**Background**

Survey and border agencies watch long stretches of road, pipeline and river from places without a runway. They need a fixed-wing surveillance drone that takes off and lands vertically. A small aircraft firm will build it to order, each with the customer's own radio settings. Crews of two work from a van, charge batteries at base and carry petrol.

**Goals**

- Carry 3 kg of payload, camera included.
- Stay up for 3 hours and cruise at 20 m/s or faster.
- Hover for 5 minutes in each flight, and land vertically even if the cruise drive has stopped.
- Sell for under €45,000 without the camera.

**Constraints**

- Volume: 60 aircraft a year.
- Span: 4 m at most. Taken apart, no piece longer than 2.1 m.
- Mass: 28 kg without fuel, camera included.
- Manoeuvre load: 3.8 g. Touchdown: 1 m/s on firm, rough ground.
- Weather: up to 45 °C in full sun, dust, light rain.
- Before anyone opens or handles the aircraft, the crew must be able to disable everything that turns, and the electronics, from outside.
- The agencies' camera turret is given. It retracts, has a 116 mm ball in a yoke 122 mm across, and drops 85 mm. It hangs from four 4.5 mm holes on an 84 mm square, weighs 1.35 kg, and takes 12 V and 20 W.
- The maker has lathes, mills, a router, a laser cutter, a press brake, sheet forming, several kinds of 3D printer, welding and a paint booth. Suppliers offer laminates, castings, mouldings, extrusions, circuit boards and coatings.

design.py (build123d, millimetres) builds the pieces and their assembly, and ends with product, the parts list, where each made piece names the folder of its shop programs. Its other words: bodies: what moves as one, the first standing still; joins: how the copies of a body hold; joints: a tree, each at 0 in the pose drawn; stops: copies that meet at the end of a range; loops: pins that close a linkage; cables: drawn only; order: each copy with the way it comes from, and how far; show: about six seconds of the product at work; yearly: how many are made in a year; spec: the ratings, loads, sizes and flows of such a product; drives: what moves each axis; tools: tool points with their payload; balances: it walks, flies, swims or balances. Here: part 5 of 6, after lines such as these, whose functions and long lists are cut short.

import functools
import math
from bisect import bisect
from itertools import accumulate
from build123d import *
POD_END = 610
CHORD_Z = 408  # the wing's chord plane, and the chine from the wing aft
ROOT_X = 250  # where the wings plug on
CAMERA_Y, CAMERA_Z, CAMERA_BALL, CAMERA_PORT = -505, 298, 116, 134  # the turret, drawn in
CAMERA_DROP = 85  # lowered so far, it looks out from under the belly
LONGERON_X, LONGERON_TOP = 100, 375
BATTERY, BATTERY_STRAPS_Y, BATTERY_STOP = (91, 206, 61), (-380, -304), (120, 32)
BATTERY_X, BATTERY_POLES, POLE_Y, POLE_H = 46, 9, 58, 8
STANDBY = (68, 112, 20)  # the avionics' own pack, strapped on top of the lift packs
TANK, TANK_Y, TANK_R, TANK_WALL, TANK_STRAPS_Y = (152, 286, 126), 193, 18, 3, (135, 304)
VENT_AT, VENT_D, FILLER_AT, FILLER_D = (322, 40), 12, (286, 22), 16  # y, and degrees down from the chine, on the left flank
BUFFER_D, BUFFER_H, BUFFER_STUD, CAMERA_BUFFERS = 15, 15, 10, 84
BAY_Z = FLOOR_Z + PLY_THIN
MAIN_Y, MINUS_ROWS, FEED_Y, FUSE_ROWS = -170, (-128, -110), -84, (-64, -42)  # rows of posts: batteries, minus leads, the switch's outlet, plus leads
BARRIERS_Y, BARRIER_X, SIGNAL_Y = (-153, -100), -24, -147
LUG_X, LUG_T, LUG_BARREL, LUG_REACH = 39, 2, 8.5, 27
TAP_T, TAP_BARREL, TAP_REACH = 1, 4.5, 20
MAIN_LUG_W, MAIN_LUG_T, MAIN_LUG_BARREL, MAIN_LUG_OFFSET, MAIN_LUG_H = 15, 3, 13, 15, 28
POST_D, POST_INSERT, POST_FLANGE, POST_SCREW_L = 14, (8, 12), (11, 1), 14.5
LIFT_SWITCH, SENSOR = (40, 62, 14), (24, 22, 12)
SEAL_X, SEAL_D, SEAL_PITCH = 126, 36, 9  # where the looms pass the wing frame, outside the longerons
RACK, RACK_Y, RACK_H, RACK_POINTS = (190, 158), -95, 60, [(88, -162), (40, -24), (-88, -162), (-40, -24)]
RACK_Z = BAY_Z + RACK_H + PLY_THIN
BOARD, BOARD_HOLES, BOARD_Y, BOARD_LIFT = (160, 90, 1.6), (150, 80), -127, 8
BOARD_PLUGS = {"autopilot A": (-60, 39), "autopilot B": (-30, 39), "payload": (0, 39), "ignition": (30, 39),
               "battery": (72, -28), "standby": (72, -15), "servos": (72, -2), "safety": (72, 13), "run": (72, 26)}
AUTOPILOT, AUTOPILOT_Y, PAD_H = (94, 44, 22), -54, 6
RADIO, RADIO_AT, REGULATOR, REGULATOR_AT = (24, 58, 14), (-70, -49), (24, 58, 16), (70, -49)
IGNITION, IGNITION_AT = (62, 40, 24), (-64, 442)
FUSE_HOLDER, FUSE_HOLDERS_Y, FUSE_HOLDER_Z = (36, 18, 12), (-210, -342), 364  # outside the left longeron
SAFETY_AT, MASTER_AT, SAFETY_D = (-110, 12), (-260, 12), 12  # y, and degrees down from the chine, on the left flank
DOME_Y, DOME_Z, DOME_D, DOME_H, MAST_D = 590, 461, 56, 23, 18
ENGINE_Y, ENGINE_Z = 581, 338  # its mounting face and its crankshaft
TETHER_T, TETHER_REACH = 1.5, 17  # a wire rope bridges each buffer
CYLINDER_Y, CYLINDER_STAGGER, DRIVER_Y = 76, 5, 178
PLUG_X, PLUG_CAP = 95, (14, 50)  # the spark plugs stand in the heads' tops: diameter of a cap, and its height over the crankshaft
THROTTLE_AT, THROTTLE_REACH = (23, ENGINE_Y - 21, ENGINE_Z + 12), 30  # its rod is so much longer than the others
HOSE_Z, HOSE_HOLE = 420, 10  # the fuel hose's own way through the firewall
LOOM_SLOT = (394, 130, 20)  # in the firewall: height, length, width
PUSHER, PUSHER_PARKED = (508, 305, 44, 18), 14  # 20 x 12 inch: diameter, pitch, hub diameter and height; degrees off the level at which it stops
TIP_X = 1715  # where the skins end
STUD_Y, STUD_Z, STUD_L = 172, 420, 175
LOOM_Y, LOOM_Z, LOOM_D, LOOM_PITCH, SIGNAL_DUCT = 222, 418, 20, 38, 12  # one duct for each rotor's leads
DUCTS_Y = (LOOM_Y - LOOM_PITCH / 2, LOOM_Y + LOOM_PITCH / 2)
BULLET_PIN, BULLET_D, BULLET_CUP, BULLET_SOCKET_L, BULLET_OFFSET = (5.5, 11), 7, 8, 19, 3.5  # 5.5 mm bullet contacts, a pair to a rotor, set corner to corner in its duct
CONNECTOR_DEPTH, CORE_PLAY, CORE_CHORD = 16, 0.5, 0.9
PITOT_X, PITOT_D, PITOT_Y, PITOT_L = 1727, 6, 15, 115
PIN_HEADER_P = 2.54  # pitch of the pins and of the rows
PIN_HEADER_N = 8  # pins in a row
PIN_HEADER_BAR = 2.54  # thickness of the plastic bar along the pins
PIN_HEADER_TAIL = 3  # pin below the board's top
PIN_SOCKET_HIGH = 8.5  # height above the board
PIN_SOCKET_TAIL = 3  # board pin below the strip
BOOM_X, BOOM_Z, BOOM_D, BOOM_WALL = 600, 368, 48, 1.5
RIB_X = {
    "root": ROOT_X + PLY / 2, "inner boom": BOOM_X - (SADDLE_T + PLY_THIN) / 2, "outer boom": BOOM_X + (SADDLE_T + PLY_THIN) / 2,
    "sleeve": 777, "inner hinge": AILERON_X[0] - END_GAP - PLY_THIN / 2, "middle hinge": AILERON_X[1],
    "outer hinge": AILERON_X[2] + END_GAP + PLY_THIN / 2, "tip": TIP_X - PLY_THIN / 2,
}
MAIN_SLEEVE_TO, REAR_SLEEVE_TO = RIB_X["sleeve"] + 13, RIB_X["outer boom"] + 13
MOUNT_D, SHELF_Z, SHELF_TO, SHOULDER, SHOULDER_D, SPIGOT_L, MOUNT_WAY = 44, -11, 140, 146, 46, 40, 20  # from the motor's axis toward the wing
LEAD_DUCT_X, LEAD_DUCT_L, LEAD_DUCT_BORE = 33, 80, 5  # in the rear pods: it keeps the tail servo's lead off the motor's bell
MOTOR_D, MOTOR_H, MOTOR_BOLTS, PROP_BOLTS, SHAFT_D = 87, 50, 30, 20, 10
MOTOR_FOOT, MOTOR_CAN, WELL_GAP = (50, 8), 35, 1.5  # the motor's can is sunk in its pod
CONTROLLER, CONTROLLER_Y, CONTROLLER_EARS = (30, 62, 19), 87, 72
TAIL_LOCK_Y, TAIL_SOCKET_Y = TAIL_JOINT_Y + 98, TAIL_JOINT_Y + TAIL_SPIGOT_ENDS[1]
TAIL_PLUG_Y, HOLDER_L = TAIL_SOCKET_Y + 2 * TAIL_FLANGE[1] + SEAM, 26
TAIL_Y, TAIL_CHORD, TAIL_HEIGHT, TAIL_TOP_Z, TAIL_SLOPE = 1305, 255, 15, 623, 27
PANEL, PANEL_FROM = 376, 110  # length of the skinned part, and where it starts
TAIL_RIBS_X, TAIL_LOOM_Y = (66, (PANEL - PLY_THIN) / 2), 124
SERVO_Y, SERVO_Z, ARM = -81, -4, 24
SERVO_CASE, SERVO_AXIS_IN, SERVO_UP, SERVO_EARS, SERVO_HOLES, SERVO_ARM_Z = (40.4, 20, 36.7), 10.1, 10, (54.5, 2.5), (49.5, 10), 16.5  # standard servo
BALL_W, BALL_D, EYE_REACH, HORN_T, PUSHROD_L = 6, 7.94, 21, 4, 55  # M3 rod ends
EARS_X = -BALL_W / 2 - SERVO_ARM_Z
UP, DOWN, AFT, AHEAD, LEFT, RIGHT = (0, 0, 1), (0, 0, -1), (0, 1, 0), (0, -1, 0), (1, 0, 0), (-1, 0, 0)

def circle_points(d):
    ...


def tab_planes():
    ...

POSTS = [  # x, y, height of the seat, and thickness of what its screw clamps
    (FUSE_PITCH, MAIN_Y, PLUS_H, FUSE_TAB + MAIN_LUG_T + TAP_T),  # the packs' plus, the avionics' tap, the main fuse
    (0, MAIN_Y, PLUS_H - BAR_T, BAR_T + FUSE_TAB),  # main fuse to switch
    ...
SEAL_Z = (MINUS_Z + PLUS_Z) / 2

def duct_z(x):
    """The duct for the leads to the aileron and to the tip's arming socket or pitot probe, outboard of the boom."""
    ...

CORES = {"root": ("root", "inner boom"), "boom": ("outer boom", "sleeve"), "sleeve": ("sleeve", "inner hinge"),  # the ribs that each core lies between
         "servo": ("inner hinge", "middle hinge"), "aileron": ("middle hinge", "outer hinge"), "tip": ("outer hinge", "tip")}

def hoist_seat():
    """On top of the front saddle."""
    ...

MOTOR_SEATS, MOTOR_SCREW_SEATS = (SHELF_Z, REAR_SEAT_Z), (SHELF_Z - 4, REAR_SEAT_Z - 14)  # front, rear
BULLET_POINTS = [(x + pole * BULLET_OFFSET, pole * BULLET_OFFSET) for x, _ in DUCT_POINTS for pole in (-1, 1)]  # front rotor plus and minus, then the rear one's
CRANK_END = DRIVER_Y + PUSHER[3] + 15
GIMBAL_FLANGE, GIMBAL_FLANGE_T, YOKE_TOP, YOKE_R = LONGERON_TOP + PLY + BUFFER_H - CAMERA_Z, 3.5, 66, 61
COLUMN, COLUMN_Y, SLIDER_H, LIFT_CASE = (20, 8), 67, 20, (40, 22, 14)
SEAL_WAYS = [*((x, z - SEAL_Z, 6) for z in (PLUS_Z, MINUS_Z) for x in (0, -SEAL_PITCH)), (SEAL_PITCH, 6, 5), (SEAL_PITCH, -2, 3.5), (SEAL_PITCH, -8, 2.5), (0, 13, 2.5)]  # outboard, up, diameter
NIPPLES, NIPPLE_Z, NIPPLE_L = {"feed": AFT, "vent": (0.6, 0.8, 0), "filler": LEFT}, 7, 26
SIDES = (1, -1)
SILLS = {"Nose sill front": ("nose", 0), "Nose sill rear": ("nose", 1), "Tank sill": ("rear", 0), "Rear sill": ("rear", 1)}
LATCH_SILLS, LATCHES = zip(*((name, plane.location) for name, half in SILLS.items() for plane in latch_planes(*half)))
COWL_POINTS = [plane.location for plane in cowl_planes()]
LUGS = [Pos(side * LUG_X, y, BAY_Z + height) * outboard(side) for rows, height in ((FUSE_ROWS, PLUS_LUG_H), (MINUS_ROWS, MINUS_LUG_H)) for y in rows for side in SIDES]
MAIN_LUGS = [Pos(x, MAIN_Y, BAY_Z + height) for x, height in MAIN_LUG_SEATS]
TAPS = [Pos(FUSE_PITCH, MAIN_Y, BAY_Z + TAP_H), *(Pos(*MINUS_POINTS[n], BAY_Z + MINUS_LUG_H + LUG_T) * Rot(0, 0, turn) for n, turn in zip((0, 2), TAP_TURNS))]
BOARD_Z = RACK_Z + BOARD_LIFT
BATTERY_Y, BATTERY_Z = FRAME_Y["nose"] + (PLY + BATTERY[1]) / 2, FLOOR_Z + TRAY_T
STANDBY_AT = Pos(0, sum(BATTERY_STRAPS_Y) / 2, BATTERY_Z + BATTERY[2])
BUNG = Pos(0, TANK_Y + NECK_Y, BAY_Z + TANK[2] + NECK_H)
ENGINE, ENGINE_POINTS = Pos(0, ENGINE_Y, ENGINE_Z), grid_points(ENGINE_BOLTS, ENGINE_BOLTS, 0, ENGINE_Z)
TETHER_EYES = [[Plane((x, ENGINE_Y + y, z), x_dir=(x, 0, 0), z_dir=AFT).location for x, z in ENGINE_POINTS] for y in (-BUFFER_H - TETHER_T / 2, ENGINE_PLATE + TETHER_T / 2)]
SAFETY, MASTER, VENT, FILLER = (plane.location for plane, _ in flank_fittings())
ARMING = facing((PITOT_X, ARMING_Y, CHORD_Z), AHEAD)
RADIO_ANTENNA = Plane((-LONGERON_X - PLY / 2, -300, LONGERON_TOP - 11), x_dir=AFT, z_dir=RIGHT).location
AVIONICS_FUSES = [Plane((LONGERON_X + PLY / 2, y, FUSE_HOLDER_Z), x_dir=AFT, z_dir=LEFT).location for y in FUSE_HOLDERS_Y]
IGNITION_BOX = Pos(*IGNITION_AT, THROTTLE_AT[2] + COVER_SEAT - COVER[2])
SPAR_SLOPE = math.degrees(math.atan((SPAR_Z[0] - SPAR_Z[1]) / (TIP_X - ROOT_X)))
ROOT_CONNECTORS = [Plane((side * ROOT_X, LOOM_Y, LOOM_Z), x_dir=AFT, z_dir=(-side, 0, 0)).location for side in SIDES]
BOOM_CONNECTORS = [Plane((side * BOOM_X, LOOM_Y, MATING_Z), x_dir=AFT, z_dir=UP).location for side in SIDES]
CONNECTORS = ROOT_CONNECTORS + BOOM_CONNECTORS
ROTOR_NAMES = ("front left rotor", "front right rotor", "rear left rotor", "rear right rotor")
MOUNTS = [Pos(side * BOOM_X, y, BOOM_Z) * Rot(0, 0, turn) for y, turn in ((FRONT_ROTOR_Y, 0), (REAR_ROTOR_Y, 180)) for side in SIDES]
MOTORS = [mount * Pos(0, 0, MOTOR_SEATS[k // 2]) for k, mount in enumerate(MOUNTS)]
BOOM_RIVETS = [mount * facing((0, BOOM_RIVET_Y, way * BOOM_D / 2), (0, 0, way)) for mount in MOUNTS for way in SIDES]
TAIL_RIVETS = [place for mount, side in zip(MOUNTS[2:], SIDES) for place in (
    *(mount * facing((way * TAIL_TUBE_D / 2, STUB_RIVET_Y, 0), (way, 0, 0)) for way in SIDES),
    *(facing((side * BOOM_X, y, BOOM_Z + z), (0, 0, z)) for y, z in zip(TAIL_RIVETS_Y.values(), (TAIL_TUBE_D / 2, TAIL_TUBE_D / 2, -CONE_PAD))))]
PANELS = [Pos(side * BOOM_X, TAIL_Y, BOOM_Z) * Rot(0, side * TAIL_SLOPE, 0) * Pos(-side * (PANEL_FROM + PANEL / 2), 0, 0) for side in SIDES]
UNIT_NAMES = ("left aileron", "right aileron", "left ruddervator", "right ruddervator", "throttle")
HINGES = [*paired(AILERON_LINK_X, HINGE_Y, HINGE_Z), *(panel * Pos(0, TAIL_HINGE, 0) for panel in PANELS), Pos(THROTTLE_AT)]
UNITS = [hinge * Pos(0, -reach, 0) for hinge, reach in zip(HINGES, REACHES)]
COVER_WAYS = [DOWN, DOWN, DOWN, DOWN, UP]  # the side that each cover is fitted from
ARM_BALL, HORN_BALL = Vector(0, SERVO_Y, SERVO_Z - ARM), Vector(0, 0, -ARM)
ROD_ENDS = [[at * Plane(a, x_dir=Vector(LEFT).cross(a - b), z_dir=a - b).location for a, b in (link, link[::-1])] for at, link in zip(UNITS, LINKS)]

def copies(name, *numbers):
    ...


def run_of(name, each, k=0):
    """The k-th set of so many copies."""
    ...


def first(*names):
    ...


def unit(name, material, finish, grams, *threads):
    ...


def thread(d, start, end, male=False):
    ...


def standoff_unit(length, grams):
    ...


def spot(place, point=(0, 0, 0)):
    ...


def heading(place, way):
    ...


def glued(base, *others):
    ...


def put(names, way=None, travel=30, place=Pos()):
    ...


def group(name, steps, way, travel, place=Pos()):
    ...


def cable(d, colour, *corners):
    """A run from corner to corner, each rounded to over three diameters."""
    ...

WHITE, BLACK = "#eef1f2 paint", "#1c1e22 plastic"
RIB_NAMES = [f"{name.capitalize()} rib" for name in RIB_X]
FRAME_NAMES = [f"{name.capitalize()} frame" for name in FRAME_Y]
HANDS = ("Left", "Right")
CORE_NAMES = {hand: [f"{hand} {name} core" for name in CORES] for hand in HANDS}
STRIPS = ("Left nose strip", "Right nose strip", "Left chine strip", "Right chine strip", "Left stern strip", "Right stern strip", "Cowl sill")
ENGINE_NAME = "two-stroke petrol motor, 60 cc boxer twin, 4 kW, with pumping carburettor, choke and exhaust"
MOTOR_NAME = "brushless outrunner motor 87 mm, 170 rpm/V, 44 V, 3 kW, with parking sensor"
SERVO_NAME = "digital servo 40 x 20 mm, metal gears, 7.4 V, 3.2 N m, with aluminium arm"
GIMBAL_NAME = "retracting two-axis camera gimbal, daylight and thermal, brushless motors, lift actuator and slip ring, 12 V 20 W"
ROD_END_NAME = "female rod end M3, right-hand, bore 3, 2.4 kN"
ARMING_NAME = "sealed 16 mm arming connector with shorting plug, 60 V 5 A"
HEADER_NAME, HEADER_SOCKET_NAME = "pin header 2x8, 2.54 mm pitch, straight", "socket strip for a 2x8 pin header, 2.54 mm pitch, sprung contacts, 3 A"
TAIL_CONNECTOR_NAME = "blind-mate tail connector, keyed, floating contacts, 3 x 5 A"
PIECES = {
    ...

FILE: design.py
    **{name: {"bought": standard} for name, standard in {
        "Hatch insert": "INSERT M3x6", **dict.fromkeys(("Cowl insert", "Rail insert"), "INSERT M4x6"),
        **dict.fromkeys(("Cover screw", "Servo screw", "Shield screw", "Bus cover screw", "Lid screw"), "TAPPING 2.9x9.5"),
        "Leg screw": "ISO7380 M5x16", "Beam screw": "ISO4762 M4x20", "Upright screw": "ISO7380 M5x16",
        "Payload screw": "ISO7380 M4x12", "Camera nut": "ISO10511 M4", "Rack screw": "ISO7380 M3x10", "Board screw": "ISO7380 M3x6",
        "Camera washer": "ISO7089 M4", "Camera screw": "ISO7380 M4x8", "Standoff screw": "ISO4762 M5x16",
        "Engine screw": "ISO4762 M5x12", "Pusher washer": "ISO7089 M10", "Pusher nut": "ISO7040 M10", "Wing stud": f"ROD M5x{STUD_L}",
        "Stud washer": "ISO7089 M5", "Stud nut": "ISO4032 M5", "Wing lock nut": "ISO7040 M5",
        "Pushrod": f"ROD M3x{PUSHROD_L}", "Throttle rod": f"ROD M3x{PUSHROD_L + THROTTLE_REACH}", "Jam nut": "ISO4035 M3",
        "Arm screw": "ISO7380 M3x10", "Horn screw": "ISO7380 M3x16", "Horn nut": "ISO10511 M3",
        "Boom bolt": "ISO4762 M5x75", "Pod screw": "ISO7380 M3x10", "Controller screw": "ISO7380 M3x10", "Motor screw": "ISO4762 M4x10", "Rear motor screw": "ISO4762 M4x20",
        "Propeller screw": "ISO7380 M3x20", "Tail lock screw": "ISO7380 M4x10", "Hoist screw": "ISO7380 M5x8"}.items()},
    "Hatch screw": {"bought": "ISO10642 M3x10", "finish": WHITE},
    "Cowl screw": {"bought": "ISO7380 M4x8", "finish": "stainless steel"},
    **dict.fromkeys(("Beam washer", "Payload washer"), unit("large washer ISO7093 M4, 12 x 1, zinc steel", "mild steel", "zinc steel", 0.8)),
    **dict.fromkeys(("Standoff washer", "Boom washer", "Upright washer", "Wing washer"), unit("large washer ISO7093 M5, 15 x 1, zinc steel", "mild steel", "zinc steel", 1.2)),
    "Boom rivet": {**unit("blind rivet 3.2 x 8, countersunk, aluminium, grip 3.5 to 5", "aluminium", WHITE, 0.4), "set": True},
    "Tail rivet": {**unit("blind rivet 4 x 8, dome, aluminium, grip 3 to 5", "aluminium", "aluminium", 0.7), "set": True},
    "Post insert": unit("flanged heat-set insert M6 x 12, brass", "brass", "brass", 2.6, thread(6, (0, 0, 0), (0, 0, -POST_INSERT[1]))),
    "Post screw": unit("socket screw M6 x 16 with captive conical spring washer", "steel", "zinc steel", 7, thread(6, (0, 0, 0), (0, 0, -POST_SCREW_L), True)),
    **dict.fromkeys(("Nose gasket", "Rear gasket"), unit("self-adhesive closed-cell EPDM foam tape 6 x 3, cut to length", "foam", "black rubber", 4)),
    "Satellite antenna": unit("satellite positioning antenna with compass, 5 V", "ABS", "white plastic", 50),
    "Battery": unit("lithium polymer battery pack, 6 cells, 22.2 V 22 Ah 25 C, with protection and thermistor", "lithium polymer", "#27303c plastic", 2500),
    "Standby battery": unit("lithium-ion battery pack, 6 cells 18650, 21.6 V 3 Ah, with protection and thermistor", "lithium-ion", "blue plastic", 300),
    "Battery strap": unit("hook-and-loop strap 25 wide", "fabric", "black fabric", 14),
    "Tank strap": unit("hook-and-loop strap 25 wide, long", "fabric", "black fabric", 16),
    "Fuse": unit("bolt-down MEGA fuse 70 V 250 A", "copper", "#d9a02a plastic", 12),
    "Branch fuse": unit("bolt-down MIDI fuse 70 V 70 A", "copper", "#7a4a2a plastic", 4),
    "Fuse holder": unit("sealed in-line holder with blade fuse 58 V 10 A", "PA6", BLACK, 10),
    "Lift switch": unit("solid-state switch 60 V, 200 A and 400 A for 30 s, with soft start and enable input", "aluminium", "aluminium", 80),
    "Cable lug": unit("crimp cable lug 10 mm2, M6", "copper", "tin", 6),
    "Main lug": unit("right-angle crimp cable lug 35 mm2, M6, sleeved", "copper", "tin", 18),
    "Tap lug": unit("crimp ring terminal 1.5 mm2, M6", "copper", "tin", 1.5),
    "Current sensor": unit("shunt current sensor 400 A, 20 mA steps, 5 V", "copper", "blue plastic", 25),
    "Arming socket": unit(ARMING_NAME, "PA6", "white plastic", 8),
    "Arming plug": unit(ARMING_NAME, "PA6", "#c0281e plastic", 4),
    "Safety switch": unit("latching push switch 12 mm, 60 V 2 A, sealed", "stainless steel 304", "stainless steel", 9),
    "Master switch": unit("latching push switch 12 mm, two poles, 60 V 10 A, sealed", "stainless steel 304", "stainless steel", 12),
    "Rack post": standoff_unit(RACK_H, 3.2),
    "Board post": standoff_unit(BOARD_LIFT, 0.4),
    "Damper": unit("self-adhesive gel damper 14 x 6", "silicone", "blue rubber", 1),
    "Autopilot": unit("autopilot with inertial unit and barometer, two 5 V inputs, 14 outputs, 3 W", "aluminium", "#d9742a plastic", 75),
    "Radio": unit("telemetry and video radio 12 V 6 W", "aluminium", "aluminium", 45),
    "Radio antenna": unit("self-adhesive dipole antenna 900 MHz", "ABS", BLACK, 12),
    "Servo regulator": unit("servo regulator 60 V to 7.4 V 20 A", "aluminium", "blue plastic", 45),
    "Gimbal base": unit(GIMBAL_NAME, "aluminium", "dark grey paint", 260),
    "Gimbal carriage": unit(GIMBAL_NAME, "aluminium", "dark grey paint", 240),
    "Gimbal yoke": unit(GIMBAL_NAME, "aluminium", "dark grey paint", 250),
    "Camera ball": unit(GIMBAL_NAME, "aluminium", "dark grey paint", 600),
    "Camera buffer": unit("rubber buffer mount 15 x 15 M4, stud 10 mm and tapped hole", "rubber", "black rubber", 8,
                          thread(4, (0, 0, 0), (0, 0, -BUFFER_STUD), True), thread(4, (0, 0, BUFFER_H - 4), (0, 0, BUFFER_H))),
    "Engine buffer": unit("NBR rubber buffer mount 20 x 15 M5, 45 Shore A, stud and tapped hole", "rubber NBR", "black rubber", 14,
                          thread(5, (0, 0, 0), (0, 0, -BUFFER_STUD), True), thread(5, (0, 0, BUFFER_H - 6), (0, 0, BUFFER_H))),
    "Tether eye": unit("swaged eye M5 for 1.5 mm wire rope, stainless", "stainless steel 304", "stainless steel", 1.3),
    "Tank bung": unit("expanding fuel tank bung 25 mm, with clunk, filling pipe and roll-over vent", "rubber NBR", "black rubber", 30),
    "Vent nipple": unit("bulkhead vent 12 mm with hose nipple", "aluminium", "aluminium", 3),
    "Filler valve": unit("self-closing fuelling coupling 16 mm with hose nipple", "aluminium", "aluminium", 10),
    "Edge guard": unit("rubber edge grommet for a 6 mm panel, cut to length", "rubber FKM", "black rubber", 9),
    "Hose grommet": unit("rubber grommet 10 x 5 for a 6 mm panel", "rubber NBR", "black rubber", 1),
    "Loom seal": unit("rubber membrane grommet 36 mm, pierced for its cables", "rubber NBR", "black rubber", 8),
    "Ignition": unit("twin electronic ignition 12 V 8 W, potted, with screened leads", "aluminium", "aluminium", 190),
    "Engine": unit(ENGINE_NAME, "aluminium", "#39444b paint", 1300),
    "Exhaust": unit(ENGINE_NAME, "aluminium", "#141516 paint", 200),
    "Crankshaft": unit(ENGINE_NAME, "steel", "steel", 320, thread(SHAFT_D, (0, DRIVER_Y + PUSHER[3] - 4, 0), (0, CRANK_END, 0), True)),
    "Throttle lever": unit(ENGINE_NAME, "steel", "steel", 6),
    "Pusher propeller": unit("carbon pusher propeller 20 x 12 inch", "carbon fibre", "#aeb4b8 plastic", 110),
    "Pitot probe": unit("pitot probe with airspeed sensor, 5 V", "aluminium", "aluminium", 12),
    "Power pin": unit("bullet connector 5.5 mm, male, gold-plated, solder cup, 100 A", "brass", "gold", 3),
    "Power socket": unit("bullet connector 5.5 mm, female, gold-plated, solder cup, 100 A", "brass", "gold", 2.7),
    "Pin header bar": unit(HEADER_NAME, "pa6 or pbt, glass-filled", "black plastic", 0.314),
    "Pin header pins": unit(HEADER_NAME, "brass, gold flash", "gold", 0.643),
    "Pin header strip": unit(HEADER_SOCKET_NAME, "pbt, glass-filled", "black plastic", 0.604),
    "Pin header contacts": unit(HEADER_SOCKET_NAME, "phosphor bronze, gold flash", "gold", 0.076),
    "Tail plug": unit(f"{TAIL_CONNECTOR_NAME}, plug", "PBT-GF30", BLACK, 6),
    "Tail socket": unit(f"{TAIL_CONNECTOR_NAME}, socket", "PBT-GF30", BLACK, 5),
    "Servo": unit(SERVO_NAME, "PA6", BLACK, 61),
    "Servo arm": unit(SERVO_NAME, "aluminium", "aluminium", 4, thread(3, (0, -ARM, SERVO_ARM_Z - 3), (0, -ARM, SERVO_ARM_Z))),
    "Rod end": unit(ROD_END_NAME, "zinc steel", "zinc steel", 4.5, thread(3, (0, 0, -EYE_REACH), (0, 0, 10 - EYE_REACH))),
    "Rod end ball": unit(ROD_END_NAME, "bearing steel", "chrome", 1.5),
    "Speed controller": unit("brushless speed controller 60 V 120 A", "aluminium", "#26282c paint", 110),
    "Motor base": unit(MOTOR_NAME, "aluminium", "aluminium", 100, *(thread(4, (x, y, 0), (x, y, 7)) for x, y in circle_points(MOTOR_BOLTS))),
    "Motor stator": unit(MOTOR_NAME, "copper", "copper", 270),
    "Motor bell": unit(MOTOR_NAME, "aluminium", "aluminium", 190, *(thread(3, (x, y, MOTOR_H - 8), (x, y, MOTOR_H)) for x, y in circle_points(PROP_BOLTS))),
    "Clockwise propeller": unit("carbon propeller 24 x 8.8 inch, clockwise", "carbon fibre", "#dfe3e5 plastic", 85),
    "Anticlockwise propeller": unit("carbon propeller 24 x 8.8 inch, anticlockwise", "carbon fibre", "#dfe3e5 plastic", 85),
}

BODIES = {"airframe": ["Hull-1"], "pusher": first("Crankshaft", "Pusher propeller", "Pusher washer", "Pusher nut"),
          "camera carriage": ["Gimbal carriage-1"], "camera yoke": ["Gimbal yoke-1"], "camera": ["Camera ball-1"]}
JOINTS = [
    {"name": "pusher", "type": "hinge", "on": "airframe", "moves": "pusher", "at": [0, ENGINE_Y + DRIVER_Y, ENGINE_Z], "axis": list(AFT)},
    {"name": "camera lift", "type": "slide", "on": "airframe", "moves": "camera carriage", "at": [0, CAMERA_Y + COLUMN_Y, CAMERA_Z + GIMBAL_FLANGE - SLIDER_H / 2],
     "axis": list(DOWN), "range": [0, CAMERA_DROP]},
    {"name": "camera pan", "type": "hinge", "on": "camera carriage", "moves": "camera yoke", "at": [0, CAMERA_Y, CAMERA_Z + YOKE_TOP], "axis": list(UP)},
    {"name": "camera tilt", "type": "hinge", "on": "camera yoke", "moves": "camera", "at": [0, CAMERA_Y, CAMERA_Z], "axis": list(RIGHT), "range": [0, 110]},
]
DRIVES = [
    {"joint": "pusher", "by": ["Engine-1", "Crankshaft-1"], "rated": 4, "peak": 5, "speed": 7500 * 6},
    {"joint": "camera lift", "by": ["Gimbal base-1", "Gimbal carriage-1"], "rated": 40, "peak": 80, "speed": 60},
    {"joint": "camera pan", "by": ["Gimbal carriage-1", "Gimbal yoke-1"], "rated": 0.2, "peak": 0.3, "speed": 60},
    {"joint": "camera tilt", "by": ["Gimbal yoke-1", "Camera ball-1"], "rated": 0.2, "peak": 0.3, "speed": 60},
]
STOPS = [{"joint": "camera lift", "at": end, "between": ["Gimbal carriage-1", "Gimbal base-1"]} for end in (0, CAMERA_DROP)]
LOOPS = []

LIFT_PROPS = ("Clockwise propeller-1", "Anticlockwise propeller-1", "Anticlockwise propeller-2", "Clockwise propeller-2")
for k, name in enumerate(ROTOR_NAMES):
    BODIES[name] = [f"Motor bell-{k + 1}", LIFT_PROPS[k], f"Propeller cap-{k + 1}", *run_of("Propeller screw", 4, k)]
    JOINTS.append({"name": name, "type": "hinge", "on": "airframe", "moves": name, "at": spot(MOTORS[k], (0, 0, 20)), "axis": list(UP)})
    DRIVES.append({"joint": name, "by": [f"Motor base-{k + 1}", f"Motor bell-{k + 1}"], "rated": 3, "peak": 5, "speed": 6500 * 6})

# Arm and horn are equally long, so each surface turns as its servo does; a positive angle raises the trailing edge
SURFACES = [first("Left inner aileron", "Left outer aileron"), first("Right inner aileron", "Right outer aileron"), ["Ruddervator-1"], ["Ruddervator-2"], ["Throttle lever-1"]]
ROD_NAMES = [*run_of("Pushrod", 4), "Throttle rod-1"]
THROWS = [[-28, 22], [-28, 22], [-20, 28], [-20, 28], [-30, 30]]
for k, (name, place) in enumerate(zip(UNIT_NAMES, UNITS)):
    hinge = {"type": "hinge", "axis": heading(place, LEFT)}
    BODIES[name] = [*SURFACES[k], f"Horn screw-{k + 1}", f"Horn nut-{k + 1}", f"Rod end ball-{2 * k + 2}"]
    BODIES[f"{name} arm"] = [f"Servo arm-{k + 1}", f"Arm screw-{k + 1}", f"Rod end ball-{2 * k + 1}"]
    BODIES[f"{name} pushrod"] = [ROD_NAMES[k], *run_of("Rod end", 2, k), *run_of("Jam nut", 2, k)]
    JOINTS += [
        {"name": f"{name} servo", **hinge, "on": "airframe", "moves": f"{name} arm", "at": spot(place, (EARS_X + SERVO_UP, SERVO_Y, SERVO_Z)), "range": THROWS[k]},
        {"name": f"{name} pushrod", **hinge, "on": f"{name} arm", "moves": f"{name} pushrod", "at": spot(place, ARM_BALL)},
        {"name": name, **hinge, "on": "airframe", "moves": name, "at": spot(HINGES[k]), "range": THROWS[k]},
    ]
    LOOPS.append({"between": [f"{name} pushrod", name], "at": spot(HINGES[k], HORN_BALL), "axis": hinge["axis"]})
    DRIVES.append({"joint": f"{name} servo", "by": [f"Servo-{k + 1}", f"Servo arm-{k + 1}"], "rated": 1.1, "peak": 3.2, "speed": 460})

HOUSINGS = {  # the bullets in each, its pin header and its place
    f"{name} {half}-{k % 2 + 1}": (run_of(bullet, len(BULLET_POINTS), k), [f"Pin header {part}-{k + 1}" for part in header], CONNECTORS[k])
    for k, name in enumerate(("Root", "Root", "Boom", "Boom")) for half, bullet, *header in (("plug", "Power pin", "bar", "pins"), ("socket", "Power socket", "strip", "contacts"))
}

# Shells, skins and prints are bonded with toughened acrylic; the pylons to the booms with elastic polyurethane; foam, wood and metal with epoxy. Screws in metal are set with threadlocker.
JOINS = [
    *glued("Hull-1", *first("Deck", *FRAME_NAMES, "Firewall", *STRIPS)),
    *glued("Hull-1", *first("Safety switch", "Master switch", "Vent nipple", "Filler valve")),  # bedded in sealant, under panel nuts that aren't drawn
    *glued("Deck-1", *first(*SILLS, *STRIPS, "Antenna mast", "Wing frame", "Bulkhead", "Firewall"), *run_of("Root plate", 2)),
    *([f"{hatch.capitalize()} gasket-1", f"{name}-1", "glue"] for name, (hatch, _) in SILLS.items()),
    *([f"Hatch cup-{n}", f"{SILLS[name][0].capitalize()} hatch-1", "glue"] for n, name in enumerate(LATCH_SILLS, 1)),
    *glued("Nose hatch-1", *run_of("Hatch tab", 2)),
    *glued("Antenna mast-1", "Satellite antenna-1"),
    *([f"Hatch insert-{n}", f"{name}-1", "press"] for n, name in enumerate(LATCH_SILLS, 1)),  # all inserts are melted in
    *([insert, "Cowl sill-1", "press"] for insert in run_of("Cowl insert", len(COWL_POINTS))),
    *([insert, "Bus block-1", "press"] for insert in run_of("Post insert", len(POSTS))),
    *([insert, f"Payload rail-{k + 1}", "press"] for k in range(2) for insert in run_of("Rail insert", 2, k)),
    *(join for side in run_of("Longeron", 2) for join in glued(side, *first(
        *FRAME_NAMES, "Bulkhead", "Firewall", "Battery tray", "Bay floor", "Throttle shelf"), *run_of("Tank chock", 2))),
    *glued("Bay floor-1", *first(*FRAME_NAMES[1:], "Bulkhead", "Bus block"), *run_of("Tank chock", 2)),
    *glued("Battery tray-1", *first(*FRAME_NAMES[:2])),
    *glued("Firewall-1", "Throttle shelf-1"),
    *glued("Wing frame-1", *run_of("Loom seal", 2)),  # bedded in sealant
    *glued("Right wing tip-1", "Pitot probe-1"),
    *glued("Left wing tip-1", "Arming socket-1"),  # bedded in sealant
    *(join for housing, (bullets, header, _) in HOUSINGS.items() for join in glued(housing, *bullets, header[0])),
    *([f"Pin header pins-{n}", f"Pin header bar-{n}", "press"] for n, _ in enumerate(CONNECTORS, 1)),
    *glued("Main joiner-1", *run_of("Main joiner nose", 2)),
    *glued("Rear joiner-1", *run_of("Rear joiner nose", 2)),
    # The small electrics stick on foam tape or on their own pads, and peel off for a change
    *glued("Throttle shelf-1", "Ignition-1"),
    *glued("Avionics deck-1", *first("Radio", "Servo regulator"), *run_of("Damper", 4)),
    *glued("Autopilot-1", *run_of("Damper", 4)),
    *glued("Longeron-1", *run_of("Fuse holder", 2)),
    *glued("Longeron-2", "Radio antenna-1"),
    ["Tank bung-1", "Fuel tank-1", "press"],  # it goes in slack, and its screw swells it
    # The straps close by hook and loop
    *([strap_name, load, "tie"] for strap_name in run_of("Tank strap", 2) for load in first("Fuel tank", "Bay floor")),
    *([strap_name, load, "tie"] for strap_name in run_of("Battery strap", 2) for load in (*run_of("Battery", 2), *first("Standby battery", "Battery tray"))),
    *([f"Foot-{n}", f"Leg-{n}", "glue"] for n in range(1, 5)),
]
for n, hand in enumerate(HANDS, 1):
    def own(*names):
        return [f"{name}-{n}" for name in names]

    skins, tail_skins, cores = first(f"{hand} upper skin", f"{hand} lower skin"), own("Tail upper skin", "Tail lower skin"), first(*CORE_NAMES[hand])
    JOINS += [
        *glued(f"Longeron-{n}", *own("Payload rail", "Main pod sleeve", "Rear pod sleeve", "Stud tube")),
        *glued(f"Root plate-{n}", *own("Main pod sleeve", "Rear pod sleeve", "Stud tube", "Root socket")),
        *glued(f"Wing spar-{n}", *own(*RIB_NAMES[:4])),  # the outer ribs slide on it as the skins grow with heat
        *glued(f"Main wing sleeve-{n}", *own(*RIB_NAMES[:4], "Front saddle", "Main sleeve plug")),
        *glued(f"Rear wing sleeve-{n}", *own(*RIB_NAMES[:3], "Rear saddle", "Rear sleeve plug")),
        *(join for rib_name in own(*RIB_NAMES[1:3]) for join in glued(rib_name, *own("Front saddle", "Rear saddle", "Boom socket"))),
        *glued(f"Root rib-{n}", f"Root plug-{n}"),
        *glued(f"Inner aileron spar-{n}", *own(*RIB_NAMES[4:6])),
        *glued(f"Outer aileron spar-{n}", *own(*RIB_NAMES[5:7])),
        *([core_name, f"{outer.capitalize()} rib-{n}", "glue"] for core_name, (_, outer) in zip(cores, CORES.values())),
        *(join for skin in skins for join in glued(skin, *cores, *own(*RIB_NAMES, "Inner aileron spar", "Outer aileron spar"))),
        *glued(skins[1], skins[0], f"{hand} servo frame-1"),
        *glued(f"Aileron wire-{n}", f"Outer hinge rib-{n}"),
        *glued(f"{hand} inner aileron-1", f"{hand} outer aileron-1"),
        *glued(f"{hand} wing tip-1", f"Tip rib-{n}"),
        *glued(f"Boom tube-{n}", *own("Front motor mount", "Rear motor mount", "Front pylon", "Rear pylon"), *run_of("Boom bush", 2, n - 1)),
        *([rivet, f"{end} motor mount-{n}", "stake"] for end, m in (("Front", n - 1), ("Rear", n + 1)) for rivet in run_of("Boom rivet", 2, m)),
        *([rivet, inner, "stake"] for rivet, inner in zip(run_of("Tail rivet", 5, n - 1), own("Rear motor mount", "Rear motor mount", "Tail spigot", "Plug holder", "Tail tube"))),
        *glued(f"Rear pylon-{n}", f"Boom plug-{n}"),
        *glued(f"Boom stub-{n}", *own("Rear motor mount", "Tail spigot", "Boom cuff")),
        *glued(f"Rear motor pod-{n}", *own("Rear motor mount", "Boom stub")),
        *glued(f"Tail spigot-{n}", f"Tail socket-{n}"),
        *glued(f"Tail tube-{n}", *own("Tail cuff", "Plug holder"), f"{hand} tail cone-1"),
        *glued(f"Plug holder-{n}", f"Tail plug-{n}"),
        *(join for spar in own("Tail main spar", "Tail rear spar") for join in glued(spar, *run_of("Tail rib", 4, n - 1), "Tail top-1", f"{hand} tail cone-1")),
        *(join for skin in tail_skins for join in glued(skin, *run_of("Tail rib", 4, n - 1), f"Tail nose strip-{n}")),
        *glued(tail_skins[1], tail_skins[0], f"Tail servo frame-{n}"),
        *glued("Tail top-1", f"Tail wire-{n}"),
    ]


def square_to(name, places, travel, start=1):
    """One step for each copy, which comes in along its own axis."""
    return [put(f"{name}-{n}", UP, travel, at) for n, at in enumerate(places, start)]


def tail_rivets(k, start, count=1):
    return square_to("Tail rivet", TAIL_RIVETS[5 * k + start:][:count], 12, 5 * k + start + 1)


def housing_steps(housing, way, travel):
    *contacts, place = HOUSINGS[housing]
    return group(housing.lower(), [put(housing), *(put(names, UP if "plug" in housing else DOWN, 25, place) for names in contacts)], way, travel)


def hatch_steps(hatch):
    cups = [put(f"Hatch cup-{n}", DOWN, 8, at) for n, (name, at) in enumerate(zip(LATCH_SILLS, LATCHES), 1) if SILLS[name][0] == hatch]
    tabs = [put(f"Hatch tab-{n}", DOWN, 8, plane.location) for n, plane in enumerate(tab_planes(), 1) if hatch == "nose"]
    return group(f"{hatch} hatch", [put(f"{hatch.capitalize()} hatch-1"), *cups, *tabs], UP, 120)


def servo_steps(k):
    place = UNITS[k]
    steps = [put(f"Servo cover-{k + 1}"), put([f"Servo-{k + 1}", f"Servo arm-{k + 1}"], UP, 40, place), put(run_of("Servo screw", 4, k), LEFT, 12, place)]
    return [*group(f"{UNIT_NAMES[k]} servo", steps, COVER_WAYS[k], 40, place), put(run_of("Cover screw", 4, k), COVER_WAYS[k], 12, place)]


def pushrod_steps(k, way, travel):
    steps = [put(ROD_NAMES[k])]
    for n, end in enumerate(ROD_ENDS[k], 2 * k + 1):
        steps += [put(f"Jam nut-{n}", UP, 14, end), put([f"Rod end-{n}", f"Rod end ball-{n}"], UP, 12, end)]
    return [*group(f"{UNIT_NAMES[k]} pushrod", steps, way, travel, UNITS[k]), put(f"Arm screw-{k + 1}", LEFT, 12, UNITS[k])]


def horn_steps(k):
    return [put(f"Horn screw-{k + 1}", LEFT, 18, HINGES[k]), put(f"Horn nut-{k + 1}", RIGHT, 8, HINGES[k])]


def leg_frame_steps(k):
    name, way = FRAME_NAMES[1 + 3 * k], 1 - 2 * k
    return group(name.lower(), [put(f"{name}-1"), put(f"Leg beam-{k + 1}", (0, -way, 0)), put(run_of("Beam washer", 4, k), (0, way, 0), 10),
                                put(run_of("Beam screw", 4, k), (0, way, 0), 20)], DOWN, 220)


def wing_steps(k):
    n, hand, out, inward = k + 1, HANDS[k], (SIDES[k], 0, 0), (-SIDES[k], 0, 0)
    slope = (SIDES[k], 0, -math.tan(math.radians(SPAR_SLOPE)))
    cores = first(*CORE_NAMES[hand])
    root = [put(f"Root rib-{n}"), *housing_steps(f"Root plug-{n}", out, 30), put(f"Wing stud-{n}", inward, 20),
            put(f"Wing washer-{n}", out, 10), put(f"Stud nut-{2 * n - 1}", out, 10), put(f"Stud washer-{n}", inward, STUD_L), put(f"Stud nut-{2 * n}", inward, STUD_L)]
    steps = [
        put(f"Inner boom rib-{n}"), put([f"Front saddle-{n}", f"Rear saddle-{n}"], out), *housing_steps(f"Boom socket-{n}", out, 30), put(f"Outer boom rib-{n}", out),
        put(copies("Main wing sleeve", n) + copies("Rear wing sleeve", n), inward, 560), put(f"Rear sleeve plug-{n}", out, 12),
        put(cores[0], inward, 345), *group(f"{hand.lower()} root rib", root, inward, 30),
        put(cores[1], out, 185), put(f"Sleeve rib-{n}", out), put(f"Main sleeve plug-{n}", out, 12), put(f"Wing spar-{n}", slope, 560),
        *(put(name, slope, TIP_X + 10 - RIB_X[inner]) for core_name, (inner, outer) in list(zip(cores, CORES.values()))[2:] for name in (core_name, f"{outer.capitalize()} rib-{n}")),
        put(copies("Inner aileron spar", n) + copies("Outer aileron spar", n), AFT, 140),
        *group(f"{hand.lower()} lower skin", [put(f"{hand} lower skin-1"), put(f"{hand} servo frame-1", UP)], DOWN, 50),
        put(f"{hand} upper skin-1", UP, 60), put(f"Hoist screw-{n}", UP, 12, hoist_seat().location),
        *group(f"{hand.lower()} aileron", [put(f"{hand} inner aileron-1"), put(f"{hand} outer aileron-1", out, 10)], AFT, 110),
        put(f"Aileron wire-{n}", out, 780), put(f"{hand} wing tip-1", out, 15), put("Pitot probe-1", AHEAD, 70) if k else put(first("Arming socket", "Arming plug"), AHEAD, 30),
        *servo_steps(k), *pushrod_steps(k, DOWN, 20), *horn_steps(k),
    ]
    return [*group(f"{hand.lower()} wing", steps, out, MAIN_SLEEVE_TO - ROOT_X),
            *({"put": [name], "path": [[-60 * SIDES[k], 0, 0], [0, 0, 80]]} for name in (f"Wing washer-{2 + n}", f"Wing lock nut-{n}"))]


def boom_steps(k):
    n = k + 1
    steps = [put(f"Boom tube-{n}"), put(f"Front pylon-{n}", UP), put(f"Rear pylon-{n}", UP), put(run_of("Boom bush", 2, k), UP, 70), *housing_steps(f"Boom plug-{n}", UP, 30)]
    for m, end, way in ((k, "Front", AHEAD), (k + 2, "Rear", AFT)):
        controller = [put(f"Speed controller-{m + 1}", UP, 40), put(run_of("Controller screw", 2, m), UP, 45)]
        pod = put(f"{end} motor pod-{n}", way, 410)
        steps += [put(f"{end} motor mount-{n}", way, 50), *square_to("Boom rivet", BOOM_RIVETS[2 * m:][:2], 12, 2 * m + 1)]
        if end == "Front":
            steps += [*controller, pod, put(run_of("Pod screw", 2, k), UP, 45)]
        else:
            steps += [put(f"Boom stub-{n}", AFT, 60), *tail_rivets(k, 0, 2), pod, *controller, put(f"Controller lid-{n}", UP), put(run_of("Lid screw", 2, k), UP, 20)]
        steps += [put([f"Motor {part}-{m + 1}" for part in ("base", "stator", "bell")], UP, 40), put(run_of("Motor screw" if end == "Front" else "Rear motor screw", 4, k), DOWN, 35)]
    steps += [put(f"Boom cuff-{n}", AFT, 145), put(f"Tail spigot-{n}", AFT, 60), *tail_rivets(k, 2), put(f"Tail socket-{n}", AFT)]
    return [*group(f"{HANDS[k].lower()} boom", steps, DOWN, 60), put(run_of("Boom washer", 2, k), DOWN, 5), put(run_of("Boom bolt", 2, k), DOWN, 80)]


def tail_steps(k):
    n, panel, out = k + 1, PANELS[k], (SIDES[k], 0, 0)
    steps = [
        put(f"Tail rib-{4 * k + 1}"), put(copies("Tail main spar", n) + copies("Tail rear spar", n), LEFT, 310, panel),
        put(f"Tail rib-{4 * k + 2}", RIGHT, 175, panel), put(f"Tail rib-{4 * k + 3}", LEFT, 55, panel), put(f"Tail rib-{4 * k + 4}", RIGHT, 55, panel),
        *group(f"{HANDS[k].lower()} tail skin", [put(f"Tail lower skin-{n}"), put([f"Tail servo frame-{n}", f"Tail nose strip-{n}"], UP, 20, panel)], DOWN, 30, panel),
        put(f"Tail upper skin-{n}", UP, 30, panel),
    ]
    return [
        *group(f"{HANDS[k].lower()} tail panel", steps, out, 50, panel), put(f"Tail wire-{n}", out, 12, panel), put(f"Ruddervator-{n}", out, PANEL + 12, panel),
        put(f"{HANDS[k]} tail cone-1", out, 50, panel), put(f"Tail tube-{n}", AHEAD, 75), *tail_rivets(k, 4), put(f"Tail cuff-{n}", AHEAD, 190),
        *group(f"{HANDS[k].lower()} tail plug", [put(f"Plug holder-{n}"), put(f"Tail plug-{n}", AHEAD, 20)], AHEAD, 145), *tail_rivets(k, 3),
        *servo_steps(k + 2), *pushrod_steps(k + 2, DOWN, 20), *horn_steps(k + 2),
    ]


# Tank, fuses, avionics, camera and batteries go in through the hatches of the closed pod, and come out the same way
TO_NOSE_HATCH = [[0, 0, 40], [0, -120, 0], [0, 0, 150]]
ORDER = [
    put(run_of("Longeron", 2)), put(first("Nose frame", "Wing frame", "Tank frame"), DOWN, 220), *leg_frame_steps(0), *leg_frame_steps(1),
    *(put(run_of(name, 4, k), (side, 0, 0), 20) for k, side in enumerate(SIDES) for name in ("Upright washer", "Upright screw")),
    put("Battery tray-1", UP, 200), put("Bay floor-1", UP, 200), put([*run_of("Tank chock", 2), *first("Bulkhead", "Throttle shelf")], UP, 200),
    put(run_of("Loom seal", 2), AHEAD, 10),
    *(step for k, side in enumerate(SIDES) for step in group(
        f"{HANDS[k].lower()} payload rail", [put(f"Payload rail-{k + 1}"), put(run_of("Rail insert", 2, k), UP, 10)], (-side, 0, 0), 10)),
    *group("firewall", [put("Firewall-1"), put(run_of("Engine standoff", 4), AFT), put(run_of("Standoff washer", 4), AHEAD, 5), put(run_of("Standoff screw", 4), AHEAD, 20),
                        put(run_of("Tether eye", 4), AFT), put(run_of("Engine buffer", 4), AFT, 15), put(first("Edge guard", "Hose grommet"), AFT, 12)], AFT, 30),
    *servo_steps(4),
    *group("bus", [put("Bus block-1"), put(run_of("Post insert", len(POSTS)), UP, 45)], UP, 200), put(run_of("Rack post", 4), UP, 200), put(run_of("Rack screw", 4), DOWN, 12),
    put("Radio antenna-1", RIGHT, 10), put(run_of("Fuse holder", 2), LEFT, 10),
    *(step for n, side in enumerate(SIDES, 1) for step in (
        put(copies("Main pod sleeve", n) + copies("Rear pod sleeve", n), (side, 0, 0), 15), put(f"Stud tube-{n}", (side, 0, 0), 15),
        put(f"Root plate-{n}", (side, 0, 0), 10), *housing_steps(f"Root socket-{n}", (-side, 0, 0), 10))),
    *pushrod_steps(4, AFT, 140), put(first("Engine", "Exhaust", "Crankshaft", "Throttle lever"), AFT, 60),
    *(put(f"Tether eye-{n}", LEFT, 130, at) for n, at in enumerate(TETHER_EYES[1], 5)),
    put(run_of("Engine screw", 4), AFT, 14), horn_steps(4)[0], {"put": ["Horn nut-5"], "path": [[-8, 0, 0], [0, -14, 0], [0, 0, -90]]},
    *group("hull", [put("Cowl sill-1"), *square_to("Cowl insert", COWL_POINTS, 10), put("Hull-1", DOWN, 40)], DOWN, 200),
    put("Safety switch-1", UP, 25, SAFETY), put("Master switch-1", UP, 25, MASTER),
    put("Vent nipple-1", UP, 20, VENT), put("Filler valve-1", UP, 32, FILLER), put(first(*STRIPS[:-1]), UP, 60),
    put(run_of("Leg", 4), DOWN), put(run_of("Leg screw", 8), DOWN, 20), put(run_of("Foot", 4), DOWN, 10),
    *group("deck", [put("Deck-1"), put(first(*SILLS), DOWN, 120), *square_to("Hatch insert", LATCHES, 10),
                    put("Antenna mast-1", DOWN, 60), put("Satellite antenna-1", UP, 10)], UP, 100),
    put("Fuel tank-1", UP, 220), put("Tank bung-1", UP, 80), {"put": run_of("Tank strap", 2), "in_place": "wound"},
    {"put": ["Ignition-1"], "path": [[0, 0, 40], [30, 0, 0], [0, 0, 100]]},
    *(put(name, UP, 200) for name in first("Current sensor", "Bus bar", "Lift switch", "Fuse bar", "Fuse")), put(run_of("Branch fuse", 4), UP, 200),
    {"put": run_of("Cable lug", len(LUGS)), "path": TO_NOSE_HATCH}, put(run_of("Main lug", 2), UP, 200), put(run_of("Tap lug", len(TAPS)), UP, 200), put(run_of("Post screw", len(POSTS)), UP, 200),
    {"put": ["Bus cover-1"], "path": TO_NOSE_HATCH}, put(run_of("Bus cover screw", 3), UP, 200),
    {"group": "avionics", "steps": [
        put("Avionics deck-1"), put(run_of("Board post", 4), UP), put(run_of("Board screw", 4), DOWN, 10), put("Power board-1", UP),
        put(run_of("Board screw", 4, 1), UP, 10), put([*run_of("Damper", 4), *first("Radio", "Servo regulator")], UP), put("Autopilot-1", UP)]},
    {"put": ["@avionics"], "path": TO_NOSE_HATCH}, put(run_of("Rack screw", 4, 1), UP, 160),
    *group("camera", [
        put("Payload plate-1"), put(run_of("Camera buffer", 4), UP), put(run_of("Camera washer", 4), DOWN, 8), put(run_of("Camera nut", 4), DOWN, 8),
        put(first("Gimbal base", "Gimbal carriage", "Gimbal yoke", "Camera ball"), AFT, 120), put(run_of("Camera washer", 4, 1), UP, 5), put(run_of("Camera screw", 4), UP, 10)], UP, 240),
    put(run_of("Payload washer", 4), UP, 100), put(run_of("Payload screw", 4), UP, 100),
    *(step for name in ("Main joiner", "Rear joiner") for step in group(
        name.lower(), [put(f"{name}-1"), put(f"{name} nose-1", LEFT, 10), put(f"{name} nose-2", RIGHT, 10)], LEFT, MAIN_SLEEVE_TO + ROOT_X)),
    *wing_steps(0), *wing_steps(1), *boom_steps(0), *boom_steps(1),
    *group("tail", [put("Tail top-1"), *tail_steps(0), *tail_steps(1)], AFT, 120), put(run_of("Tail lock screw", 2), DOWN, 14),
    put(run_of("Battery", 2), UP, 220), put("Standby battery-1", UP, 160), {"put": run_of("Battery strap", 2), "in_place": "wound"},
    put(first("Nose gasket", "Rear gasket"), UP, 120), *hatch_steps("nose"), *hatch_steps("rear"), *square_to("Hatch screw", LATCHES, 15),
    *group("cowl", [put("Cowl-1"), put("Heat shield-1", AFT, 10), put(run_of("Shield screw", 4), AFT, 12)], DOWN, 160), *square_to("Cowl screw", COWL_POINTS, 12),
    put(list(LIFT_PROPS), UP), put(run_of("Propeller cap", 4), UP, 10), put(run_of("Propeller screw", 16), UP, 25),
    put("Pusher propeller-1", AFT, 40), put("Pusher washer-1", AFT, 20), put("Pusher nut-1", AFT, 20),
]


def lug_end(place, reach=LUG_REACH, barrel=LUG_BARREL):
    return spot(place, (reach, 0, barrel / 2 + 0.1))


def from_plug(name, z, dy=0):
    """Straight up from a plug of the power board."""
    x, y = BOARD_PLUGS[name]
    return (x, BOARD_Y + y + dy, BOARD_Z + BOARD[2]), (x, BOARD_Y + y + dy, z)


def from_autopilot(x, y, z):
    return (x, AUTOPILOT_Y + y, RACK_Z + PAD_H + AUTOPILOT[2]), (x, AUTOPILOT_Y + y, z)


def from_pole(x):
    return (x, BATTERY_Y + POLE_Y, BATTERY_Z + BATTERY[2] + POLE_H), (x, BATTERY_Y + POLE_Y, RUNS[0])


def from_master(along, up, reach):
    return spot(MASTER, (along, up, -20)), spot(MASTER, (along, up, -reach))


def from_ignition(x, y):
    return spot(IGNITION_BOX, (x, y, IGNITION[2])), (IGNITION_AT[0] + x, IGNITION_AT[1] + y, LOOM_SLOT[0])


def sealed(way, side, *stations):
    """Points in line with one of the loom seal's ways."""
    x, z, _ = SEAL_WAYS[way]
    return [(side * (SEAL_X + x), y, SEAL_Z + z) for y in stations]


RUNS, OUTER_LANE, INNER_LANE = (378, 384, 390, 396), SEAL_X + SEAL_PITCH, LONGERON_X + 16  # heights of the looms, and their lanes outside the longerons
INNER_POLE, OUTER_POLE = BATTERY_X - BATTERY_POLES, BATTERY_X + BATTERY_POLES
GIMBAL_PLUG_Y, GIMBAL_PLUG_Z = CAMERA_Y + COLUMN_Y - 4, CAMERA_Z + GIMBAL_FLANGE + 10
SERVO_BACK, LEAD_X = SERVO_Y + SERVO_AXIS_IN, -40
MOTOR_LEADS = [*((4.5, "black", x, 5.5) for x in (-6, 0, 6)), (2.5, "grey", -10, 6)]  # three phases and the parking sensor: diameter, colour, x and height over the seat


def supply_cables():
    plus_tap, minus_tap, switch_tap = (lug_end(tap, TAP_REACH, TAP_BARREL) for tap in TAPS)
    (main_out, main_in), (standby_in, standby_out) = ([Vector(spot(at, (way * FUSE_HOLDER[0] / 2, 0, FUSE_HOLDER[2] / 2))) for way in (-1, 1)] for at in AVIONICS_FUSES)
    standby, lane = spot(STANDBY_AT, (STANDBY[0] / 2, 0, 8)), main_in.X
    return [
        cable(11, "black", *from_pole(INNER_POLE), *from_pole(-INNER_POLE)[::-1]),  # the packs in series
        *(cable(11, colour, *from_pole(side * OUTER_POLE), (lug.position.X, MAIN_Y - MAIN_LUG_OFFSET, RUNS[0]), spot(lug, (0, -MAIN_LUG_OFFSET, MAIN_LUG_H)))
          for colour, side, lug in zip(("red", "black"), SIDES, MAIN_LUGS)),
        cable(3, "red", plus_tap, (82, MAIN_Y, plus_tap[2]), (82, -150, 316), (lane, -150, 316), (lane, -150, FUSE_HOLDER_Z), main_in),  # to the avionics' fuse
        cable(3, "red", main_out, *from_master(3, 3, 58)[::-1]),
        cable(3, "red", *from_master(3, -3, 40), (126, -215, RUNS[1]), (126, BOARD_Y - 30, RUNS[1]), *from_plug("battery", RUNS[1], -2)[::-1]),
        cable(3, "black", minus_tap, lug_end(TAPS[1], TAP_REACH + 5, TAP_BARREL), (72, SIGNAL_Y, minus_tap[2]), (INNER_LANE, -138, minus_tap[2]), (INNER_LANE, -138, RUNS[0]),
              *from_plug("battery", RUNS[0], 2)[::-1]),
        cable(3.5, "black", standby, (lane, *standby[1:]), (lane, standby_in.Y - 14, standby[2]), standby_in - (0, 14, 0), standby_in),  # standby pack, two cores
        cable(3.5, "black", standby_out, *from_master(-3, 3, 58)[::-1]),
        cable(3.5, "black", *from_master(-3, -3, 33), (OUTER_LANE + 3, -235, 335), (OUTER_LANE, -200, RUNS[2]), (OUTER_LANE, BOARD_Y - 15, RUNS[2]), *from_plug("standby", RUNS[2])[::-1]),
        cable(2.5, "black", switch_tap, lug_end(TAPS[2], TAP_REACH + 5, TAP_BARREL), (LIFT_SWITCH[0] / 2, SIGNAL_Y + 7, 297)),  # its minus lead
        cable(2.5, "black", (-LUG_X - SENSOR[0] / 2, SIGNAL_Y, 288), (-lane, SIGNAL_Y, 288), (-lane, SIGNAL_Y, RUNS[1]), *from_autopilot(-42, -10, RUNS[1])[::-1]),  # current sensor
    ]


def avionics_cables():
    level, radio_top = RACK_Z + 10, RACK_Z + RADIO[2]
    from_radio = [(-64, -72, z) for z in (radio_top, RUNS[2])]
    servo_lead = [spot(UNITS[4], (LEAD_X, SERVO_BACK + out, 0)) for out in (20, 0)]
    return [
        cable(3, "black", *from_plug("servos", RUNS[3]), (*REGULATOR_AT, RUNS[3]), (*REGULATOR_AT, RACK_Z + REGULATOR[2])),
        cable(4, "black", (REGULATOR_AT[0] - REGULATOR[0] / 2, AUTOPILOT_Y, level), (AUTOPILOT[0] / 2, AUTOPILOT_Y, level)),  # 7.4 V
        cable(2.5, "black", *from_plug("autopilot A", RUNS[0]), *from_autopilot(-42, -17, RUNS[0])[::-1]),
        cable(2.5, "black", *from_plug("autopilot B", RUNS[0]), *from_autopilot(-32, -15, RUNS[0])[::-1]),
        cable(2.5, "black", *from_plug("run", RUNS[0]), *from_autopilot(40, -17, RUNS[0])[::-1]),
        cable(2.5, "black", *from_plug("safety", RUNS[1]), (INNER_LANE, SAFETY_AT[0], RUNS[1]), spot(SAFETY, (0, 0, -36)), spot(SAFETY, (0, 0, -20))),
        cable(2.5, "black", *from_plug("payload", RUNS[3], 1.5), (*RADIO_AT, RUNS[3]), (*RADIO_AT, radio_top)),
        cable(2.5, "black", (RADIO_AT[0] + RADIO[0] / 2, AUTOPILOT_Y, level), (-AUTOPILOT[0] / 2, AUTOPILOT_Y, level)),
        cable(2.5, "black", (-76, -72, radio_top), (-76, -72, RUNS[0]), (-114, -90, RUNS[0]), (-114, -170, RUNS[0]), spot(RADIO_ANTENNA, (100, 0, 2.5)), spot(RADIO_ANTENNA, (75, 0, 2.5))),
        *(cable(2.5, "black", *start, (-INNER_LANE - gap, -160, start[1][2]), (-INNER_LANE - gap, GIMBAL_PLUG_Y - gap, RUNS[1]), (-50, GIMBAL_PLUG_Y - gap, GIMBAL_PLUG_Z),
                (-LIFT_CASE[0] / 2, GIMBAL_PLUG_Y - gap, GIMBAL_PLUG_Z))
          for gap, start in ((-2, from_plug("payload", RUNS[2], -1.5)), (2, from_autopilot(-24, -17, RUNS[2])), (6, from_radio))),  # gimbal: supply, data and video
        cable(3.5, "black", *from_autopilot(38, 2, RUNS[1]), (OUTER_LANE, -52, RUNS[1]), *sealed(5, 1, -52, 262), (INNER_LANE, 330, 330), (INNER_LANE, 468, 360),
              (28, 468, 360), (28, 468, LOOM_SLOT[0]), (28, DOME_Y, LOOM_SLOT[0]), (0, DOME_Y, LOOM_SLOT[0]), (0, DOME_Y, DOME_Z)),  # satellite antenna
        cable(2.5, "black", *from_autopilot(38, -8, RUNS[1]), (OUTER_LANE, -62, RUNS[1]), *sealed(6, 1, -62, 262), (INNER_LANE, 330, 322), (INNER_LANE, 474, 352),
              (60, servo_lead[0][1], THROTTLE_AT[2]), *servo_lead),  # throttle servo
    ]


def engine_cables():
    def nipple(name, reach=NIPPLE_L):
        return spot(BUNG, Vector(NIPPLES[name]) * reach + (0, 0, NIPPLE_Z))

    slot, side_z, top = LOOM_SLOT[0], IGNITION_BOX.position.Z + IGNITION[2] / 2, nipple("feed")[2]
    vent_y, filler_y, under_joiner = nipple("vent", 60)[1], nipple("filler")[1], BAY_Z + TANK[2] + 5.5
    return [
        *(cable(d, "black", *start, (-OUTER_LANE, y, start[1][2]), *sealed(way, -1, y, 262), (-INNER_LANE, IGNITION_AT[1] + dy, side_z),
                spot(IGNITION_BOX, (-IGNITION[0] / 2, dy, IGNITION[2] / 2)))
          for d, way, y, dy, start in ((3.5, 5, -52, -8, from_plug("ignition", RUNS[3] + 6)), (2.5, 6, -62, 8, from_autopilot(-38, -2, RUNS[2])))),  # ignition: supply and engine speed
        *(cable(5, "black", *start, (side * 50, POD_END + 12, slot), *(spot(ENGINE, (side * PLUG_X, CYLINDER_Y + side * CYLINDER_STAGGER, z)) for z in (PLUG_CAP[1] + 22, PLUG_CAP[1])))
          for side, start in zip(SIDES, ([*from_ignition(22, -12), (50, IGNITION_AT[1] - 12, slot)], from_ignition(14, 10)))),  # spark leads
        cable(2.5, "black", *from_ignition(25, 12), (-14, 480, slot), (-14, POD_END, slot), *(spot(ENGINE, p) for p in ((-8, 60, 35), (0, 150, 35), (0, 150, 18.3)))),  # crank sensor
        cable(5, "yellow", nipple("feed"), nipple("feed", 36), (0, 262, under_joiner), (0, 330, under_joiner), (0, 400, HOSE_Z),
              (0, ENGINE_Y - 12, HOSE_Z), spot(ENGINE, (0, -12, 36))),  # fuel hose
        cable(5, "yellow", nipple("vent"), nipple("vent", 60), (82, vent_y, top), (82, vent_y, 312), (82, VENT_AT[0], 312),
              spot(VENT, (0, 0, -36)), spot(VENT, (0, 0, -16))),  # the tank breathes and overflows overboard
        cable(5, "yellow", nipple("filler"), (91, filler_y, top), (91, filler_y, 346), (91, FILLER_AT[0], 346), spot(FILLER, (0, 0, -42)), spot(FILLER, (0, 0, -28))),
        *(cable(1.5, "stainless steel", *(spot(eye, (TETHER_REACH + out, 0, 0)) for eye, out in ((a, 0), (a, 8), (b, 8), (b, 0)))) for a, b in zip(*TETHER_EYES)),  # the engine's tethers
    ]

def side_cables(k):
    side, root, boom, header_tail, socket_tail = SIDES[k], ROOT_CONNECTORS[k], BOOM_CONNECTORS[k], -PIN_HEADER_BAR - PIN_HEADER_TAIL, PIN_SOCKET_HIGH + PIN_SOCKET_TAIL

    def here(*points):
        return [(side * x, y, z) for x, y, z in points]

    def column(n):
        """The place of a pair of the headers' pins, counted from the front."""
        return PIN_HEADER_P * (n - (PIN_HEADER_N + 1) / 2)

    def to_root(way, start, contact):
        """Through the seal, and up to a contact of the root's socket."""
        _, y, z = end = spot(root, contact)
        run = sealed(way, side, start, y)
        return [*run, (run[1][0], y, z), end]

    def from_root(n, way, lane):
        """From the root's header into a duct, beside the bullets."""
        return [spot(root, (column(n), 0, header_tail)), *(spot(root, (way * lane[0], way * lane[1], z)) for z in (-CONNECTOR_DEPTH - 1, -60))]

    def to_boom(n, way, lane):
        return cable(2.5, "grey", *from_root(n, way, lane), *here(*((BOOM_X - x, LOOM_Y + way * lane[0], LOOM_Z + lane[1]) for x in (60, 2))), spot(boom, (column(n), 0, socket_tail)))

    def along_boom(start, way, lane):
        """From the boom's plug down into the tube, and along it past the bush."""
        x, y, _ = top = spot(boom, start)
        return [top, (x, y, BOOM_Z + lane[1]), *((side * BOOM_X + lane[0], LOOM_Y + way * reach, BOOM_Z + lane[1]) for reach in (66, 400))]

    def from_boom(n, way, drop, lane):
        return [spot(boom, (column(n), way * PIN_HEADER_P / 2, header_tail + 1)), *along_boom((way * drop[0], way * drop[1], header_tail + 1), way, lane)]

    def outboard_to(x, y):
        return here((BOOM_X - 60, y, LOOM_Z + 5), (BOOM_X + 40, y, LOOM_Z + 5), (RIB_X["sleeve"], y, duct_z(RIB_X["sleeve"])), (x, y, duct_z(x)))

    runs = [cable(5, "grey", *from_autopilot(side * 38, 14, RUNS[1]), (side * OUTER_LANE, AUTOPILOT_Y + 14, RUNS[1]), *to_root(4, AUTOPILOT_Y + 14, (0, 0, socket_tail)))]
    face = CONTROLLER_Y + CONTROLLER[1] / 2
    for rear, way in enumerate((-1, 1)):
        mount, pins = MOUNTS[k + 2 * rear], 3 + rear
        for pole, colour in enumerate(("red", "black")):
            start, (u, v) = lug_end(LUGS[4 * pole + 2 * (1 - rear) + k]), BULLET_POINTS[2 * rear + pole]
            runs.append(cable(6, colour, start, *to_root(2 * pole + 1 - rear, start[1], (u, v, BULLET_SOCKET_L))))
            runs.append(cable(6, colour, *(spot(root, (u, v, z)) for z in (-BULLET_CUP, -60)), *(spot(boom, (u, v + side * x, BULLET_SOCKET_L - 3)) for x in (60, BULLET_D / 2))))
            runs.append(cable(6, colour, *along_boom((u, v, -BULLET_CUP), way, (math.copysign(9, -v), -3)), *(spot(mount, (way * v, y, 0)) for y in (SHOULDER + 50, face))))
        runs.append(to_boom(pins, way, (13, 2)))
        runs.append(cable(2.5, "grey", *from_boom(pins, way, (14.5, 2.4), (-9 * way, -10)), *(spot(mount, (0, y, -5.5)) for y in (SHOULDER + 50, face))))
        runs += [cable(d, colour, *(spot(mount, (x, y, MOTOR_SEATS[rear] + z)) for y in (face - CONTROLLER[1], math.sqrt(MOTOR_FOOT[0] ** 2 / 4 - x ** 2))))
                 for d, colour, x, z in MOTOR_LEADS]
    in_duct = [(LEAD_DUCT_X, way * (LEAD_DUCT_L / 2 + 5), 0) for way in (1, -1)]
    past_motor = ((0, SHOULDER + 50, 6.5), (0, 138, 6.5), (0, 124, 12), (0, 80, 12), (20, 56, 12), *in_duct, (24, -51, 10.5), (14, -53, 10.5), (4, -57, 3), (0, -120, 0))
    tail_unit, aileron_lead = UNITS[k + 2], spot(UNITS[k], (LEAD_X, SERVO_BACK, 2))
    runs.append(to_boom(5, 1, (14.5, 4.5)))
    runs.append(cable(2.5, "grey", *from_boom(5, 1, (15.8, 4.6), (-9, 7)), *(spot(MOUNTS[k + 2], p) for p in past_motor), (side * BOOM_X, TAIL_SOCKET_Y - CONNECTOR_DEPTH, BOOM_Z)))
    runs.append(cable(2.5, "grey", *here((BOOM_X, TAIL_PLUG_Y + CONNECTOR_DEPTH, BOOM_Z), (BOOM_X, TAIL_Y + TAIL_LOOM_Y, BOOM_Z)),
                      spot(PANELS[k], (side * PANEL / 2, TAIL_LOOM_Y, 0)), spot(tail_unit, (LEAD_X, SERVO_BACK + 13, 0)), spot(tail_unit, (LEAD_X, SERVO_BACK, 0))))
    runs.append(cable(2.5, "grey", *from_root(6, 1, (16.5, 2.5)), *outboard_to(abs(aileron_lead[0]), DUCTS_Y[1] - 1.5), aileron_lead))
    if side > 0:  # the lift switch's enable loop, out to the arming socket
        start, tip = -100, spot(ARMING, (0, 0, -26))
        lead = [(LIFT_SWITCH[0] / 2, SIGNAL_Y, 300), (SEAL_X, SIGNAL_Y, 300)]
    else:  # the pitot probe's lead
        start, tip = AUTOPILOT_Y + 6, (-PITOT_X, PITOT_Y + PITOT_L, CHORD_Z)
        lead = [*from_autopilot(-38, 6, RUNS[3]), (-SEAL_X, start, RUNS[3])]
    runs.append(cable(2.5, "grey", *lead, *to_root(7, start, (column(7), 0, socket_tail))))
    runs.append(cable(2.5, "grey", *from_root(7, 1, (17, 6)), *outboard_to(PITOT_X, DUCTS_Y[1] + 1.5), tip))
    return runs


product = {
    "name": "Twin-boom VTOL surveillance drone",
    "yearly": 60,
    "pieces": PIECES,
    "bodies": BODIES,
    "joins": JOINS,
    "joints": JOINTS,
    "stops": STOPS,
    "loops": LOOPS,
    "drives": DRIVES,
    "tools": [{"on": "Payload plate-1", "at": [0, CAMERA_Y, CAMERA_Z], "payload_kg": 3}],
    "balances": True,
